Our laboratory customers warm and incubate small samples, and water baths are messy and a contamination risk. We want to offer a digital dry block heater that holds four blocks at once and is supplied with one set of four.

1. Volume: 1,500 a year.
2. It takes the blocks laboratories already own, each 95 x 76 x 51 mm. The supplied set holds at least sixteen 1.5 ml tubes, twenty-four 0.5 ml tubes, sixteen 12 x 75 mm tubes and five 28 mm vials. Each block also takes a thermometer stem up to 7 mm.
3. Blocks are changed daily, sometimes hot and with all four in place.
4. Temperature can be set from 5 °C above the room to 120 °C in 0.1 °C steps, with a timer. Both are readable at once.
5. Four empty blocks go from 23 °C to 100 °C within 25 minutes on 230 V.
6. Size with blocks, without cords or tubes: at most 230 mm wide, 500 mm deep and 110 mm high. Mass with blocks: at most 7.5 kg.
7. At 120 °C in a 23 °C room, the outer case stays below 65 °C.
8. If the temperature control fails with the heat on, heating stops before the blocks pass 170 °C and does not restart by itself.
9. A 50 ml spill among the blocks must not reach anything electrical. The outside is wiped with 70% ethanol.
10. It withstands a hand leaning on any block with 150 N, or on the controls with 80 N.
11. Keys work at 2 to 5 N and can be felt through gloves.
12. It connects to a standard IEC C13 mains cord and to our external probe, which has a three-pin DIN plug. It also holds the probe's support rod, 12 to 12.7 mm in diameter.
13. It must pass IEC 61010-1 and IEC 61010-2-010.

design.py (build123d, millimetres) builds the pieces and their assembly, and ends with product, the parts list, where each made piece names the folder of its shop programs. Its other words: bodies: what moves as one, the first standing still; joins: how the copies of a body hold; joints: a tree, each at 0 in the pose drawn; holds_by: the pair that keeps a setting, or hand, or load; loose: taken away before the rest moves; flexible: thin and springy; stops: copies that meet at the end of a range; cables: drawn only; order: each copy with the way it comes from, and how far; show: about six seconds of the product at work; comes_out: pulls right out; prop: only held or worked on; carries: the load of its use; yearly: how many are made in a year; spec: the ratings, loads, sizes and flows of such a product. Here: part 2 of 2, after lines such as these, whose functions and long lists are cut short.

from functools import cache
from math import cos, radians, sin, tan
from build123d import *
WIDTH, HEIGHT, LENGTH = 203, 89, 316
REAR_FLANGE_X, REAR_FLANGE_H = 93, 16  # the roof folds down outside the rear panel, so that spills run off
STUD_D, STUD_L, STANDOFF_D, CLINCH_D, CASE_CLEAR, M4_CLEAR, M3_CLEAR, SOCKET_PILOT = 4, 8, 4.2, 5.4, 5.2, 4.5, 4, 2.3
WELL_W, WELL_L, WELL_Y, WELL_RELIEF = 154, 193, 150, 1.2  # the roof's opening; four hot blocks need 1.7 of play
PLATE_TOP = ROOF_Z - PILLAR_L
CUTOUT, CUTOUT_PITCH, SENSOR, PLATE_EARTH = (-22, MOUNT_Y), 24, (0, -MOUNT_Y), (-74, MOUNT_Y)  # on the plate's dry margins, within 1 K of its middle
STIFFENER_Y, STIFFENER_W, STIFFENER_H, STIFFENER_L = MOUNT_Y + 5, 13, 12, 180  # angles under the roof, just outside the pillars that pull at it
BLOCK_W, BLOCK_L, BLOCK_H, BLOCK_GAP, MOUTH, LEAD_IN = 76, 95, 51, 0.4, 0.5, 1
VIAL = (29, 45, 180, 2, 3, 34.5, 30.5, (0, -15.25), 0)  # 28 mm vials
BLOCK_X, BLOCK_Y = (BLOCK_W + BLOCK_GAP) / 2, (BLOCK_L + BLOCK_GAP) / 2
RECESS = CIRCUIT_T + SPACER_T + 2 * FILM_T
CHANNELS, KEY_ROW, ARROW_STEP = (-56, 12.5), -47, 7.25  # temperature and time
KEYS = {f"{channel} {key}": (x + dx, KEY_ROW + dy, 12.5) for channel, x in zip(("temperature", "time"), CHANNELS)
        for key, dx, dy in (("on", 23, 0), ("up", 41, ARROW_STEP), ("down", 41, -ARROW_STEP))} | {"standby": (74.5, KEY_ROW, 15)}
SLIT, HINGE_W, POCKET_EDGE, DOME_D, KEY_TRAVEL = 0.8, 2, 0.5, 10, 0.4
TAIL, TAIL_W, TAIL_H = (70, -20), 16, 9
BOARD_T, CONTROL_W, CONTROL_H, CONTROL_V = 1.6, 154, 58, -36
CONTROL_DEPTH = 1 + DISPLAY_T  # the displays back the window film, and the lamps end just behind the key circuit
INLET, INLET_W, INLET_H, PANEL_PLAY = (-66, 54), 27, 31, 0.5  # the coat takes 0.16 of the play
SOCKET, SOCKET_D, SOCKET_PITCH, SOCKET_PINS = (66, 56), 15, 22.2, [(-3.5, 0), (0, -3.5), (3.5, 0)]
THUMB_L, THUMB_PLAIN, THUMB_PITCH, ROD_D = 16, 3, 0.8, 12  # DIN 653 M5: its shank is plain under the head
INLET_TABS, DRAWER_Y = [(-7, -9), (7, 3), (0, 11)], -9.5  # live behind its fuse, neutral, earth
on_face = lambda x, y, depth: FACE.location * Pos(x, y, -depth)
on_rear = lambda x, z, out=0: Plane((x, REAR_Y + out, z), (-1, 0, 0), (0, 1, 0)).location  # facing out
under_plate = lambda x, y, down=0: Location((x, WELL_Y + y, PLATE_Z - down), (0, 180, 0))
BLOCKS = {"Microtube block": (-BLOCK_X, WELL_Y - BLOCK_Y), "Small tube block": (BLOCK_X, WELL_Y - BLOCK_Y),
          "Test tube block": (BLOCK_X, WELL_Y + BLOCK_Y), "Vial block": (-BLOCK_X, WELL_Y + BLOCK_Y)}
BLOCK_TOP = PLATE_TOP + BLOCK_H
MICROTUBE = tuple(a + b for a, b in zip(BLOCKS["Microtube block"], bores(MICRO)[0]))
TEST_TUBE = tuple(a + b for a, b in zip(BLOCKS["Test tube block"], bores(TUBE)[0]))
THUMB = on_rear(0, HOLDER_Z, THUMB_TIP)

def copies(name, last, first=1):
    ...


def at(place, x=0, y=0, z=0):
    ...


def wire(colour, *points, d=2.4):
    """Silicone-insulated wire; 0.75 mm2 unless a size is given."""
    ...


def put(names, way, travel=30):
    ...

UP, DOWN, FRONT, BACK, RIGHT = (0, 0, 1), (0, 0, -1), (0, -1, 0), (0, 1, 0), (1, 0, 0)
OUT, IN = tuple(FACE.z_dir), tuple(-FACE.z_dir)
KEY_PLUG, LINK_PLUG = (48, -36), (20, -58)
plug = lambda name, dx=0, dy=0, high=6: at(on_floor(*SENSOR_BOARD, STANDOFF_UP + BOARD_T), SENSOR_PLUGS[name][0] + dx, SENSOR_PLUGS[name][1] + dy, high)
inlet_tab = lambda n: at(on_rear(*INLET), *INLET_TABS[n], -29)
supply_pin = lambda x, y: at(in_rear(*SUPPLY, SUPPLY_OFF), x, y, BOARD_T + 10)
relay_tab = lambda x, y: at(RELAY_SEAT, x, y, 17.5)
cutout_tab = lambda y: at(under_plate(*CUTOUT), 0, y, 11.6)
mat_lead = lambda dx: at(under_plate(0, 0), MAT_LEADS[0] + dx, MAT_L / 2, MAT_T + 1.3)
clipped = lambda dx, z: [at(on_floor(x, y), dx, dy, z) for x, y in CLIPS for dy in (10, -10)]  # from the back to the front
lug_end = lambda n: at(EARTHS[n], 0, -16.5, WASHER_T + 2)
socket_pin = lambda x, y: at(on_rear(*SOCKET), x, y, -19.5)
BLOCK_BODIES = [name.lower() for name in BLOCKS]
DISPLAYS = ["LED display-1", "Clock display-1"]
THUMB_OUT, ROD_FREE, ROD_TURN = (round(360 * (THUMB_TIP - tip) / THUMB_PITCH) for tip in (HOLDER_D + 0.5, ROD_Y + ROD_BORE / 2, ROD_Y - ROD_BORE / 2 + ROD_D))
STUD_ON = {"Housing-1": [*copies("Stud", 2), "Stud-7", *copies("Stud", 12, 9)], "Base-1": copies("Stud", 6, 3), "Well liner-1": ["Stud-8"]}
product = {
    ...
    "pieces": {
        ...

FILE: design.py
        "Standoff": {"bought": "STANDOFF M3x8"},
        "Supply standoff": {"bought": "STANDOFF M3x10"},
        "Washer": {"bought": "conical washer DIN6796 M4", "material": "spring steel", "finish": "zinc steel"},  # keeps the load on what creeps or grows; drawn flat
        "Nut": {"bought": "ISO4032 M4"},
    },
    "bodies": {"case": ["Housing-1"], **{name.lower(): [f"{name}-1"] for name in BLOCKS}, "microtube": ["Microtube-1"], "test tube": ["Test tube-1"], "thumb screw": ["Thumb screw-1"], "drawer": ["Fuse drawer-1"],
               **{f"{key} key": [crown] for key, crown in zip(KEYS, copies("Dome crown", 7))}},
    "joins": [
        ["Well liner-1", "Well liner-2", "weld"],  # two TIG seams, watertight and dressed flush with the edges
        *[[stiffener, "Housing-1", "weld"] for stiffener in copies("Roof stiffener", 2)],  # spot welds, before the coat
        *[[nut, "Housing-1", "press"] for nut in copies("Clinch nut", 6)],
        *[[stud, piece, "weld"] for piece, studs in STUD_ON.items() for stud in studs],  # welded to bare steel, before the coat
        *[[insert, "Nose-1", "press"] for insert in copies("Insert", 6)],  # heat-set
        *[[part, "Base-1", "press"] for part in copies("Standoff", 4) + copies("Supply standoff", 4) + copies("Clinch nut", 8, 7)],
        *[[part, "Base-1", "snap"] for part in copies("Foot", 4) + copies("Cable clip", 2) + ["Mains inlet-1"]],  # the inlet's own catches are not drawn
        # Adhesive films, drawn with no thickness
        ["Key circuit-1", "Nose-1", "glue"], ["Keypad spacer-1", "Key circuit-1", "glue"], ["Dome retainer-1", "Keypad spacer-1", "glue"], ["Overlay-1", "Dome retainer-1", "glue"],
        *[[dome, "Dome retainer-1", "glue"] for dome in copies("Key dome", 7)], ["Rim seal-1", "Housing-1", "glue"],
        *[[display, "Control board-1", "solder"] for display in DISPLAYS],
        ["Heater mat-1", "Heated plate-1", "glue"], ["Insulation-1", "Heater mat-1", "glue"],  # both are vulcanised on
    ],
    "joints": [
        *[{"name": f"{name.lower()} lift", "type": "slide", "on": "case", "moves": name.lower(), "at": [x, y, PLATE_TOP], "axis": UP, "range": [0, 70], "loose": True}
          for name, (x, y) in BLOCKS.items()],
        *[{"name": f"{tube} lift", "type": "slide", "on": f"{tube} block", "moves": tube, "at": [*place, BLOCK_TOP], "axis": UP, "range": [0, 50], "loose": True}
          for tube, place in (("microtube", MICROTUBE), ("test tube", TEST_TUBE))],
        {"name": "rod clamp", "type": "screw", "on": "case", "moves": "thumb screw", "at": at(THUMB), "axis": FRONT, "pitch": THUMB_PITCH, "range": [THUMB_OUT, 0], "comes_out": True},  # from free to the end of its thread
        {"name": "fuse drawer", "type": "slide", "on": "case", "moves": "drawer", "at": at(on_rear(*INLET), 0, DRAWER_Y), "axis": BACK, "range": [0, 20], "comes_out": True,
         "holds_by": ["Fuse drawer-1", "Mains inlet-1"]},
        *[{"name": key, "type": "slide", "on": "case", "moves": f"{key} key", "at": at(on_face(x, y, 0)), "axis": IN, "range": [0, KEY_TRAVEL],
           "holds_by": [f"Dome crown-{n}", f"Key dome-{n}"]} for n, (key, (x, y, _)) in enumerate(KEYS.items(), 1)],
    ],
    "stops": [{"joint": key, "at": KEY_TRAVEL, "between": [crown, "Key circuit-1"]} for key, crown in zip(KEYS, copies("Dome crown", 7))],
    "cables": [  # drawn without the slack that lets the base lie beside the housing, and without their plugs and insulated receptacles
        wire("brown", inlet_tab(0), (-54, 278, 45), (-12, 282, 46), supply_pin(-26, -3)),
        wire("blue", inlet_tab(1), (-66, 276, 55), (-12, 280, 52), supply_pin(-26, 3)),
        wire("brown", inlet_tab(0), (-54, 281, 52), (-43, 283, 61), relay_tab(-9, 12)),
        wire("brown", relay_tab(9, 12), (-20, 284, 60), (-16, 288, 42), (-21, 287, 31), cutout_tab(15.5)),
        wire("white", cutout_tab(-15.5), (-24, 231, 28), (-36, 236, 27), (-43, 250, 32), mat_lead(-6)),
        wire("white", mat_lead(6), (-56, 249, 34), (-64, 270, 30), (-67, 277, 40), (-73, 278, 53), inlet_tab(1)),
        wire("green", inlet_tab(2), (-62, 276, 62), (-50, 274, 36), (-20, 278, 22), lug_end(0)),
        wire("green", lug_end(1), (-66, 268, 22), (-73, 284, 31), lug_end(4)),
        wire("green", lug_end(1), (-64, 272, 22), (-72, 296, 26), lug_end(2)),
        wire("green", lug_end(4), (-78, 280, 44), (-76, 268, 62), (-60, 252, 66), lug_end(3)),
        *[wire(colour, supply_pin(26, y), (47, 284, 42 + y), (36 + dx, 262, 24), *clipped(dx, 7), (-8 + dx, 22, 30), plug("supply", dx), d=1.3) for colour, y, dx in (("red", 3, -1), ("black", -3, 1))],
        *[wire(colour, relay_tab(9 * dy, -12), (-30 + 6 * dy, 292, 25 + dy), (10, 288, 20), *clipped(-3.5, 5 + dy), (-24, 20, 33), (-27, -6, 38), plug("relay", 1, 1.5 * dy, 8.5), d=1.3) for colour, dy in (("red", 1), ("black", -1))],
        *[wire("white", at(under_plate(*SENSOR), 20, y, 2), (-26, 34, 38), (-20 + y, -16, 38), plug("plate", y), d=1) for y in (-1, 1)],
        *[wire("grey", socket_pin(x, y), (60, 284, 44), (42, 258, 22), *clipped(1.5 + x / 2.5, 4), (16, 20, 30), plug("probe", x * 4 / 7), d=1.2) for x, y in SOCKET_PINS],
        wire("grey", plug("link"), (14, -38, 36), at(on_face(*LINK_PLUG, CONTROL_DEPTH + BOARD_T + 6)), d=4),  # five cores
        *[wire("white", *(at(on_face(*place, depth), dx) for place, depth in ((TAIL, RECESS + 0.5), (TAIL, 20), (KEY_PLUG, 26), (KEY_PLUG, CONTROL_DEPTH + BOARD_T + 6))), d=d)
          for dx, d in ((0, 3), (3, 1))],  # the keypad's tail: seven key lines and their return
    ],
    "order": [
        {"put": ["Housing-1"]}, put(copies("Clinch nut", 6), UP, 12), put(copies("Stud", 2) + copies("Stud", 12, 9), DOWN, 12), put("Stud-7", RIGHT, 12), put(copies("Roof stiffener", 2), DOWN, 12),
        # The housing is powder coated here, with threads and earth point masked, and lies on its roof from now on
        put("Toothed washer-3", RIGHT), put("Earth lug-3", RIGHT), put("Nut-7", RIGHT), {"put": ["Rim seal-1"], "path": [[0, 0, -STIFFENER_H - 1], [0, -300, 0]]},
        {"group": "liner", "steps": [
            {"put": ["Well liner-1"]}, put("Well liner-2", UP, 50), put("Stud-8", BACK),  # then coated likewise
            put("Toothed washer-4", BACK), put("Earth lug-4", BACK), put("Nut-8", BACK)]},
        {"put": ["@liner"], "path": [[0, 0, -STIFFENER_H], [0, -300, 0]]}, put(copies("Pillar", 4), DOWN, 80),
        {"group": "heater", "steps": [
            {"put": ["Heated plate-1"]}, put("Heater mat-1", DOWN), put("Insulation-1", DOWN), put(["Thermal cut-out-1", "Plate sensor-1", "Toothed washer-5"], DOWN),
            put(copies("Toothed washer M3", 3) + ["Earth lug-5"], DOWN), put(copies("Screw M3", 3) + ["Screw M4-3"], DOWN), put("Floor seal-1", UP)]},
        {"put": ["@heater"], "path": [[0, 0, -2], [0, -300, 0]]}, put(copies("Washer", 6, 3), DOWN, 40), put(copies("Plate screw", 4), DOWN, 40),
        {"group": "nose", "steps": [
            {"put": ["Nose-1"]}, put(copies("Insert", 4), IN, 15), put(copies("Insert", 6, 5), DOWN),
            put("Key circuit-1", OUT), put("Keypad spacer-1", OUT), put(copies("Key dome", 7) + copies("Dome crown", 7), OUT), put("Dome retainer-1", OUT), put("Overlay-1", OUT),
            {"group": "control", "steps": [{"put": ["Control board-1"]}, put(DISPLAYS, OUT)]},
            {"put": ["@control"], "path": [[9 * v for v in IN], [0, 100, 0]]}, put(copies("Screw M3", 15, 12), IN, 12)]},
        {"put": ["@nose"], "path": [[0, 0, -STUD_L - 0.3], [0, -40, 0]]}, put(copies("Compression limiter", 2), DOWN, 12), put(copies("Nut", 2), DOWN, 12),
        {"group": "base", "steps": [
            {"put": ["Base-1"]}, put(copies("Stud", 4, 3) + copies("Clinch nut", 8, 7), FRONT), put(copies("Stud", 6, 5), UP),
            put(copies("Standoff", 4), DOWN), put(copies("Supply standoff", 4), BACK),  # then coated likewise
            put(copies("Foot", 4), DOWN), put(copies("Cable clip", 2), UP),
            put("Rod holder-1", BACK), put(copies("Toothed washer", 7, 6), FRONT), put(copies("Screw M4", 2), FRONT), put("Thumb screw-1", BACK),
            put(["Mains inlet-1", "Fuse drawer-1"], BACK, 40), put("Probe socket-1", BACK), put(copies("Socket screw", 2), BACK),
            put(["Power supply-1", "Solid-state relay-1"], FRONT, 12), put(copies("Screw M3", 11, 8) + copies("Washer", 2), FRONT, 12), put(copies("Nut", 4, 3), FRONT, 12),
            put(copies("Toothed washer", 2), UP), put(copies("Earth lug", 2), UP), put(copies("Nut", 6, 5), UP),
            put("Sensor board-1", UP), put(copies("Screw M3", 7, 4), UP)]},
        # The harness is connected while the base lies beside the housing; it slides in low, and its panel rises behind the roof's fold
        {"put": ["@base"], "path": [[0, 0, -REAR_FLANGE_H - 0.5], [0, 50, 0], [0, 0, -100]]},
        put(copies("Case screw", 6) + copies("Screw M3", 17, 16), DOWN), put(copies("Case screw", 8, 7), BACK),
        *[put(f"{name}-1", UP, 70) for name in BLOCKS], put(["Microtube-1", "Test tube-1"], UP, 50),
    ],
    "show": [
        {"move": {f"{body} lift": 70 for body in BLOCK_BODIES}, "seconds": 1.2}, {"move": {f"{body} lift": 0 for body in BLOCK_BODIES}, "seconds": 1.2},
        {"move": {"microtube lift": 50, "test tube lift": 50}, "seconds": 0.7}, {"move": {"microtube lift": 0, "test tube lift": 0}, "seconds": 0.7},
        {"move": {"standby": KEY_TRAVEL}, "seconds": 0.3}, {"move": {"standby": 0}, "seconds": 0.3}, {"light": True, "seconds": 1},
        {"move": {"temperature on": KEY_TRAVEL}, "seconds": 0.3}, {"move": {"temperature on": 0}, "seconds": 0.3},
    ],
    "carries": [{"on": ["Heated plate-1"], "newtons": 40}],  # four loaded blocks
    "spec": {
        "size": [429, WIDTH, None], "grams": 6700, "volts": 230, "watts": 310, "range_c": [18, 120], "hot": {"Heater mat-1": 160},  # the mat at the end of heating up
        "mates": [*([f"{name}-1", "heat block"] for name in BLOCKS),
                  ["Microtube block-1", "tube 1.5 hole"], ["Small tube block-1", "tube 0.5 hole"], ["Test tube block-1", "12x75 hole"]],
        "loads": [{"on": "Heated plate-1", "newtons": 200, "way": DOWN, "at": [BLOCK_X, WELL_Y + BLOCK_Y, PLATE_TOP]},  # a hand leaning on one block
                  {"on": "Nose-1", "newtons": 100, "way": IN, "at": at(on_face(0, KEY_ROW, RECESS))}],  # and on the keypad
        "wetted": ["Microtube-1", "Test tube-1"], "meets": ["water", "ethanol"],
        "acts": [
            {"act": "plug in the cord", "mate": "IEC C13 plug", "grip": "Mains inlet-1", "at": at(on_rear(*INLET), 0, 5), "hold": "Housing-1", "by": ["the plug's contact springs"],
             "curve": [[0, 0], [3, 30], [12, 25], [15, 40]], "source": "worked"},
            {"act": "lift", "joint": "vial block lift", "from": 0, "to": 70, "grip": "Vial block-1", "at": [-BLOCK_X - VIAL[5] / 2, WELL_Y + BLOCK_L - 1, BLOCK_TOP - 3],
             "hold": "Housing-1", "by": ["weight"], "curve": [[0, 5], [70, 5]], "source": "worked"},
            {"act": "tube from hole", "joint": "test tube lift", "from": 0, "to": 50, "grip": "Test tube-1", "at": [*TEST_TUBE, BLOCK_TOP + 20], "hold": "Test tube block-1",
             "by": ["weight"], "curve": [[0, 0.05], [50, 0.05]], "source": "worked"},
            {"act": "plug in the probe", "mate": "DIN plug", "grip": "Probe socket-1", "at": at(on_rear(*SOCKET)), "hold": "Housing-1", "by": ["the socket's contact springs"],
             "curve": [[0, 0], [2, 12], [7, 10], [8, 20]], "source": "worked"},
            {"act": "clamp the probe's rod", "joint": "rod clamp", "from": ROD_FREE, "to": ROD_TURN, "grip": "Thumb screw-1", "at": at(THUMB, z=THUMB_L + 2), "hold": "Housing-1",
             "by": ["the support rod, once it stands in the holder"], "curve": [[ROD_FREE, 5], [ROD_TURN - 20, 5], [ROD_TURN, 400]], "source": "worked"},
            *[{"act": "key press", "joint": key, "from": 0, "to": KEY_TRAVEL, "grip": f"Dome crown-{list(KEYS).index(key) + 1}", "at": at(on_face(*KEYS[key][:2], 0)),
               "hold": "Housing-1", "by": ["the bought snap dome and the film over it"], "curve": [[0, 0], [0.2, 3.7], [0.35, 3.2], [KEY_TRAVEL, 4]], "source": "worked"}
              for key in ("standby", "temperature up", "temperature on", "time up", "time on")],
            {"act": "pull the fuse drawer", "joint": "fuse drawer", "from": 0, "to": 20, "grip": "Fuse drawer-1", "at": at(on_rear(*INLET), 0, DRAWER_Y, 5), "hold": "Housing-1",
             "by": ["the bought inlet's catch and fuse clips"], "curve": [[0, 0], [1, 15], [3, 5], [8, 1], [20, 0.5]], "source": "worked"},
        ],
    },
}
